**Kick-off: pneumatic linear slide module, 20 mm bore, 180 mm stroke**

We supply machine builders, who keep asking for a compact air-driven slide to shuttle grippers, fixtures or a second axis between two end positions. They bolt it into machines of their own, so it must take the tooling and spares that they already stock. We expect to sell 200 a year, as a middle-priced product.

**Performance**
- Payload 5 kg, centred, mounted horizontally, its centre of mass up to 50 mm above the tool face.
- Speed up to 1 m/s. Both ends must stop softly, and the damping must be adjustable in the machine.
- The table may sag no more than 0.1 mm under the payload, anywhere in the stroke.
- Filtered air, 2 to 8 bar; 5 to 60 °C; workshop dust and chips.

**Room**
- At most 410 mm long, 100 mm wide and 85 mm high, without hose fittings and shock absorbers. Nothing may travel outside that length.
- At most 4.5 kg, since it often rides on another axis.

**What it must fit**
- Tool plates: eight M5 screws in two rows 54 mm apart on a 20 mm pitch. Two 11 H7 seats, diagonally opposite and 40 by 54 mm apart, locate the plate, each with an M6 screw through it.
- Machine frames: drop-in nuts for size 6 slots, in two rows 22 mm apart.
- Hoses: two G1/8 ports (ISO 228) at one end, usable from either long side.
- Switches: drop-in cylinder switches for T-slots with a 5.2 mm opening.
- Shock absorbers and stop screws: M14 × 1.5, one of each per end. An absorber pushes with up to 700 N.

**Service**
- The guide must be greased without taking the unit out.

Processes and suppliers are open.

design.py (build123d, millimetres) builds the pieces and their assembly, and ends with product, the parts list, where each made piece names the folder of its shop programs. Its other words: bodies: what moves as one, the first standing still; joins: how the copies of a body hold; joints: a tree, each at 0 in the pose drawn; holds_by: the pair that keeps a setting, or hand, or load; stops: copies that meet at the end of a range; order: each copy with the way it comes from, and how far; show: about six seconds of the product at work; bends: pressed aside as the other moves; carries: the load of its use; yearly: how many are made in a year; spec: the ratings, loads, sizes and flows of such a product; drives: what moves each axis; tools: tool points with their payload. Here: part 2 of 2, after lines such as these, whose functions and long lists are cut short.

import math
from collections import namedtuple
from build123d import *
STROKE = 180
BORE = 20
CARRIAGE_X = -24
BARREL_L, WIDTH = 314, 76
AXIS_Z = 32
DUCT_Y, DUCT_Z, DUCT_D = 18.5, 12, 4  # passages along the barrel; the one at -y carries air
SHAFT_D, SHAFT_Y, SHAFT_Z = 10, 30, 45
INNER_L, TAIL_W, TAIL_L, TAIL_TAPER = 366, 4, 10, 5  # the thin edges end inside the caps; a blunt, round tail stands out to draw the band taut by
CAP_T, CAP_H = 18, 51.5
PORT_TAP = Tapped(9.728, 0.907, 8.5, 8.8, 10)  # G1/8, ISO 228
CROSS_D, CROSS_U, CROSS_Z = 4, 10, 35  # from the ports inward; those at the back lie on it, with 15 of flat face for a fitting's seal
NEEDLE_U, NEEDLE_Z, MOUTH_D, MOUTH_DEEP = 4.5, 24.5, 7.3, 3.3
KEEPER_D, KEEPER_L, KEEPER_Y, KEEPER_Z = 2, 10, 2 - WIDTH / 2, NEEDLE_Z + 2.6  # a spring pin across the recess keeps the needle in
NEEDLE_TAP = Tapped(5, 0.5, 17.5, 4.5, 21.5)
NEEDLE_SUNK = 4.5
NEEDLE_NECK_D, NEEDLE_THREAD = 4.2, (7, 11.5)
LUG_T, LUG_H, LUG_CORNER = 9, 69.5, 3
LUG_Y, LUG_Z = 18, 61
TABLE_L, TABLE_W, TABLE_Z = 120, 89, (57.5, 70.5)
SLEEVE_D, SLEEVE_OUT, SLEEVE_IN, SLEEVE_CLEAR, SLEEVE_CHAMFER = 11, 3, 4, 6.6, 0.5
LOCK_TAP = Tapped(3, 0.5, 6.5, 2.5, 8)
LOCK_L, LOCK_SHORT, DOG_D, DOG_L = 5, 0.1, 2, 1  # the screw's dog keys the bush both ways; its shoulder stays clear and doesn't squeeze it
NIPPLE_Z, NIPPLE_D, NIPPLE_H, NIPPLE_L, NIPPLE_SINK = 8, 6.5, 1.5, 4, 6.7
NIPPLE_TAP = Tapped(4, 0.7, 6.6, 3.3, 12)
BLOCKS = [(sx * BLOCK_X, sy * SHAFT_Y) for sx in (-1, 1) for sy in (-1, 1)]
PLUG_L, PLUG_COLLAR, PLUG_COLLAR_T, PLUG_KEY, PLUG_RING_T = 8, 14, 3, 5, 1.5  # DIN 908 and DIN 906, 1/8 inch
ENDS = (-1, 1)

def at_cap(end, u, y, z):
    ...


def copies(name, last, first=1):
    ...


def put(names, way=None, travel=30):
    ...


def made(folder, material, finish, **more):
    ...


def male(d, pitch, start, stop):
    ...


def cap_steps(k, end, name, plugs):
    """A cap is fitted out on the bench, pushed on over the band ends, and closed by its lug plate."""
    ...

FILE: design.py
def block_steps(k, x, y):
    outer = (0, 1 if y > 0 else -1, 0)
    magnet = [put(f"Rod magnet-{k // 2}", (-1, 0, 0))] if y > 0 else []
    return [{"group": f"block {k}", "steps": [put(f"Bearing block-{k}"), put(f"Ball bush-{k}", (outer[1], 0, 0), 40), put([f"Bush screw-{k}", f"Grease nipple-{k}"], outer), *magnet]},
            put(f"@block {k}", (1 if x > 0 else -1, 0, 0), 200)]


AL, BLACK, ACETAL = "aluminium 6061-T6", "#15171c anodised aluminium", "acetal (POM)"
NITRILE = {"material": "rubber NBR", "finish": "black rubber"}
URETHANE = {"material": "TPU", "finish": "black rubber"}
BRIGHT, DARK = {"finish": "zinc steel"}, {"finish": "blackened steel"}
THRUST = round(math.pi * BORE ** 2 / 4 * 0.6)  # newtons at 6 bar
TRAVEL = [-STROKE / 2 - CARRIAGE_X, STROKE / 2 - CARRIAGE_X]
NEEDLE_LIFT = NEEDLE_SUNK - (WIDTH / 2 + KEEPER_Y + KEEPER_D / 2)
NEEDLE_TURNS = [-360 * NEEDLE_LIFT / NEEDLE_TAP.pitch, 450]  # from open against its pin to shut on its seat
CAPS = {-1: "End cap-1", 1: "Port cap-1"}

product = {
    "name": "Pneumatic rodless linear slide 20 x 180",
    "yearly": 200,
    "pieces": {
        "Barrel": made("barrel", "aluminium 6063-T6", "anodised aluminium"),
        "Guide shaft": made("guide_shaft", "hardened shaft steel", "ground steel"),
        "End cap": made("end_cap", AL, BLACK),
        "Port cap": made("port_cap", AL, BLACK),
        "Lug plate": made("lug_plate", AL, BLACK),
        "Inner band": made("inner_band", "stainless spring steel 301", "stainless steel", flexible=True),
        "Outer band": made("outer_band", "stainless spring steel 301", "blackened steel", flexible=True),
        "Cushion needle": made("cushion_needle", "brass C360", "brass", threads=male(NEEDLE_TAP.d, NEEDLE_TAP.pitch, -NEEDLE_THREAD[0], -NEEDLE_THREAD[1])),
        "Yoke": made("yoke", AL, "anodised aluminium"),
        "Band shoe": made("band_shoe", ACETAL, "white plastic"),
        "Piston half": made("piston_half", ACETAL, "white plastic"),
        "Bumper": made("bumper", "rubber NBR", "black rubber"),
        "Coupler": made("coupler", ACETAL, "black plastic"),
        "Driver": made("driver", AL, BLACK),
        "Wiper": made("wiper", ACETAL, "black plastic"),
        "Wiper spring": made("wiper_spring", "stainless steel 304", "stainless steel"),
        "Table": made("table", AL, BLACK),
        "Table cover": made("table_cover", "aluminium 5052-H32", BLACK),
        "Centring sleeve": made("centring_sleeve", "free-cutting steel 11SMnPb30", "blackened steel"),
        "Bearing block": made("bearing_block", AL, BLACK),
        "End strip": made("end_strip", AL, BLACK),
        "Ball bush": {"bought": "linear ball bush 10 x 19 x 29, open, with grease hole and fixing hole, 372 N", "material": "bearing steel", "finish": "ground steel", "grams": 23},
        "Cup seal": {"bought": "pneumatic piston seal 20 x 14 x 4, U-cup, polyurethane, 16 bar", **URETHANE, "grams": 0.6},
        "Cushion seal": {"bought": "pneumatic cushion lip seal 6 x 10 x 3, polyurethane, 16 bar", **URETHANE, "grams": 0.2},
        "Spigot O-ring": {"bought": "ORING 16x2", **NITRILE},
        "Passage O-ring": {"bought": "ORING 4x1.5", **NITRILE},
        "Needle O-ring": {"bought": "ORING 4x1.5", **NITRILE},
        "Magnet strip": {"bought": "flexible magnet strip 1.5 x 1.5, cut to length", "material": "bonded ferrite", "finish": "dark grey plastic", "grams": 2.6},
        "Rod magnet": {"bought": "MAGNET 4x16"},
        "Piston pin": {"bought": "hardened dowel pin 5 m6 x 16, steel, ISO 8734", "material": "hardened steel, 60 HRC", "finish": "ground steel", "grams": 2.47},
        "Needle pin": {"bought": "slotted spring pin ISO 8752 2 x 10, heavy duty, 2.82 kN", "material": "spring steel", **DARK, "grams": 0.146},
        "Port plug": {"bought": "screw plug DIN908 G1/8, steel, hexagon socket 5", "material": "mild steel S235", **BRIGHT, "grams": 7.1,
                      "threads": male(PORT_TAP.d, PORT_TAP.pitch, -1.5 * PORT_TAP.pitch, -PLUG_L)},
        "Plug ring": {"bought": "flat sealing ring 10 x 13.5 x 1.5, polyamide, for G1/8", "material": "PA6", "finish": "black plastic", "grams": 0.1},
        "Flush plug": {"bought": "taper screw plug DIN906 R1/8, steel, hexagon socket 5, with thread sealant", "material": "mild steel S235", **BRIGHT, "grams": 3.6,
                       "threads": male(PORT_TAP.d, PORT_TAP.pitch, 0, -PLUG_L)},
        "Grease nipple": {"bought": "flush funnel grease nipple M4, steel", "material": "mild steel S235", **BRIGHT, "grams": 0.6, "threads": male(NIPPLE_TAP.d, NIPPLE_TAP.pitch, 0, -NIPPLE_L)},
        "Drilling plug": {"bought": "ISO4026 M4x5", **BRIGHT},
        "Outer band screw": {"bought": "ISO4026 M4x5", **DARK},
        "Inner band screw": {"bought": "ISO4026 M4x10", **DARK},
        "Bush screw": {"bought": "set screw with dog point ISO 4028 M3 x 5, socket 1.5", "material": "steel, 45H", **DARK, "grams": 0.2,
                       "threads": male(LOCK_TAP.d, LOCK_TAP.pitch, 0, DOG_L - LOCK_L)},
        "Shaft screw": {"bought": "ISO4762 M4x30", **BRIGHT},
        "Cap screw": {"bought": "ISO4762 M4x25", **BRIGHT},
        "Lug screw": {"bought": "ISO4762 M4x12", **BRIGHT},
        "Driver screw": {"bought": "ISO4762 M4x12", **BRIGHT},
        "Block screw": {"bought": "ISO4762 M3x14", **BRIGHT},
        "Strip screw": {"bought": "ISO4762 M5x10", **BRIGHT},
        "Lug dowel": {"bought": "ISO2338 4x10"},
        "Driver dowel": {"bought": "ISO2338 4x10"},
    },
    "bodies": {
        "barrel": ["Barrel-1"],
        "carriage": [c for name, count in {
            "Table": 1, "Table cover": 1, "Centring sleeve": 2, "End strip": 2, "Strip screw": 4, "Bearing block": 4, "Ball bush": 4, "Bush screw": 4,
            "Grease nipple": 4, "Block screw": 16, "Driver": 1, "Driver dowel": 2, "Driver screw": 2, "Wiper": 2, "Wiper spring": 2, "Coupler": 1,
            "Yoke": 1, "Band shoe": 1, "Piston half": 2, "Piston pin": 4, "Rod magnet": 2, "Cup seal": 2, "Bumper": 2}.items() for c in copies(name, count)],
        **{f"needle {k}": [f"Cushion needle-{k}", f"Needle O-ring-{k}"] for k in (1, 2)},
    },
    "joins": [
        *[[strip, "Barrel-1", "glue"] for strip in copies("Magnet strip", 2)],
        *[[f"Rod magnet-{k}", f"Bearing block-{2 * k}", "glue"] for k in (1, 2)],
        ["Table cover-1", "Table-1", "glue"],
        *[[pin, "Yoke-1", "press"] for pin in copies("Piston pin", 4)],
        *[[f"Needle pin-{k}", CAPS[e], "press"] for k, e in enumerate(ENDS, 1)],
        *[[pin, "End cap-1", "press"] for pin in copies("Lug dowel", 2)],
        *[[pin, "Port cap-1", "press"] for pin in copies("Lug dowel", 4, 3)],
        *[[pin, "Driver-1", "press"] for pin in copies("Driver dowel", 2)],
        *[[ring, "Table-1", "press"] for ring in copies("Centring sleeve", 2)],
    ],
    "joints": [
        {"name": "travel", "type": "slide", "on": "barrel", "moves": "carriage", "at": [CARRIAGE_X, 0, SHAFT_Z], "axis": [1, 0, 0], "range": TRAVEL},
        *[{"name": f"cushion {k}", "type": "screw", "on": "barrel", "moves": f"needle {k}", "at": at_cap(e, NEEDLE_U, -WIDTH / 2, NEEDLE_Z), "axis": [0, 1, 0],
           "pitch": NEEDLE_TAP.pitch, "range": NEEDLE_TURNS, "holds_by": [f"Needle O-ring-{k}", CAPS[e]]} for k, e in enumerate(ENDS, 1)],  # set with a screwdriver
    ],
    "stops": [stop for k, e in enumerate(ENDS, 1) for stop in (
        {"joint": "travel", "at": TRAVEL[k - 1], "between": [f"Bumper-{k}", CAPS[e]]},
        {"joint": f"cushion {k}", "at": NEEDLE_TURNS[0], "between": [f"Cushion needle-{k}", f"Needle pin-{k}"]},
        {"joint": f"cushion {k}", "at": NEEDLE_TURNS[1], "between": [f"Cushion needle-{k}", CAPS[e]]})],
    # Supply: filtered air, 2 to 8 bar, from a 5/2 valve of the machine to the two open G1/8 ports of the port cap. There are no electric parts.
    # Rated: 70% of the thrust at 6 bar; peak: all of it. The machine guards the stroke.
    # Its exhaust is throttled, and a soft-start valve fills both chambers before the first stroke. Switches in the barrel's back slot sense the ends.
    # The air cushions take 0.7 J, at 13 bar on a 6 bar supply and 15 bar on 8 bar: full speed with 0.5 kg, half of it with 5 kg.
    "drives": [{"joint": "travel", "by": ["Barrel-1", "Piston half-1"], "rated": round(0.7 * THRUST), "peak": THRUST, "speed": 1000, "brake": False}],
    "tools": [{"on": "Table-1", "at": [CARRIAGE_X, 0, TABLE_Z[1]], "payload_kg": 5}],
    "bends": [*[["Inner band-1", c] for c in ("Band shoe-1", "Yoke-1", *copies("Piston half", 2), *copies("Cup seal", 2), *copies("Bumper", 2))],
              *[["Outer band-1", c] for c in ("Coupler-1", "Yoke-1", "Driver-1", "Wiper-1", "Wiper-2")]],
    "order": [
        put("Barrel-1"), put(copies("Magnet strip", 2), (0, 0, 1)), put(copies("Guide shaft", 2), (0, 0, 1)), put(copies("Shaft screw", 10), (0, 0, -1), 60),
        *[{"group": f"piston half {k}", "steps": [put(f"Piston half-{k}"), put([f"Cup seal-{k}", f"Bumper-{k}"], (e, 0, 0))]} for k, e in enumerate(ENDS, 1)],
        # The inner band is laid into the upturned yoke on the bench, and goes into the bore with the piston: the cup seals ride in on it
        {"group": "piston", "steps": [put("Yoke-1"), *[put(p, (0, 0, -1)) for p in ("Band shoe-1", "Inner band-1", "@piston half 1", "@piston half 2")],
                                      put(copies("Piston pin", 4), (0, 1, 0))]},
        put("@piston", (-1, 0, 0), INNER_L),
        put("Coupler-1", (0, 0, 1)), put("Outer band-1", (0, 0, 1)),
        *[step for k, (x, y) in enumerate(BLOCKS, 1) for step in block_steps(k, x, y)],
        {"group": "table", "steps": [
            put("Driver-1"), put(copies("Driver dowel", 2) + copies("Wiper", 2), (0, 0, 1)), put(copies("Wiper spring", 2), (0, 0, 1)), put("Table-1", (0, 0, 1)),
            put(copies("Driver screw", 2) + copies("Centring sleeve", 2), (0, 0, 1)), put("Table cover-1", (0, 0, 1))]},
        put("@table", (0, 0, 1), 40), put(copies("Block screw", 16), (0, 0, 1)),
        put("End strip-1", (-1, 0, 0)), put(copies("Strip screw", 2), (-1, 0, 0)), put("End strip-2", (1, 0, 0)), put(copies("Strip screw", 4, 3), (1, 0, 0)),
        *cap_steps(1, -1, "End cap", ["Plug ring-1", "Port plug-1"]),
        *cap_steps(2, 1, "Port cap", [copies("Flush plug", 2)]),
    ],
    "show": [{"move": {"travel": TRAVEL[1]}, "seconds": 1.2}, {"move": {"travel": TRAVEL[0]}, "seconds": 1.6},
             {"move": {"travel": TRAVEL[1]}, "seconds": 1.6}, {"move": {"travel": 0}, "seconds": 1.4}],
    "carries": [{"on": ["Table-1"], "newtons": 50}],
    "spec": {
        "size": [BARREL_L + 2 * (CAP_T + LUG_T), TABLE_W, TABLE_Z[1] + SLEEVE_OUT],
        "grams": 3700,
        "mates": [["Port cap-1", "G1/8"], ["Lug plate-1", "M14x1.5"], ["Table-1", "M5"], ["Table-1", "M6"]],
        "loads": [{"in": "Barrel-1", "bar": 16},  # the most that a cushion may reach
                  {"on": "Lug plate-2", "newtons": 700, "way": [1, 0, 0], "at": at_cap(1, CAP_T, LUG_Y, LUG_Z)}],  # a shock absorber that stops 5 kg from full speed
        "flows": [  # from each open port to its chamber
            {"of": "air", "bar": 8, "in": at_cap(1, CROSS_U, WIDTH / 2 - 2, CROSS_Z), "out": at_cap(1, -30, 0, AXIS_Z), "bore": 3},
            {"of": "air", "bar": 8, "in": at_cap(1, CROSS_U, WIDTH / 2 - 2, DUCT_Z), "out": at_cap(-1, -30, 0, AXIS_Z), "bore": 3}],
    },
}
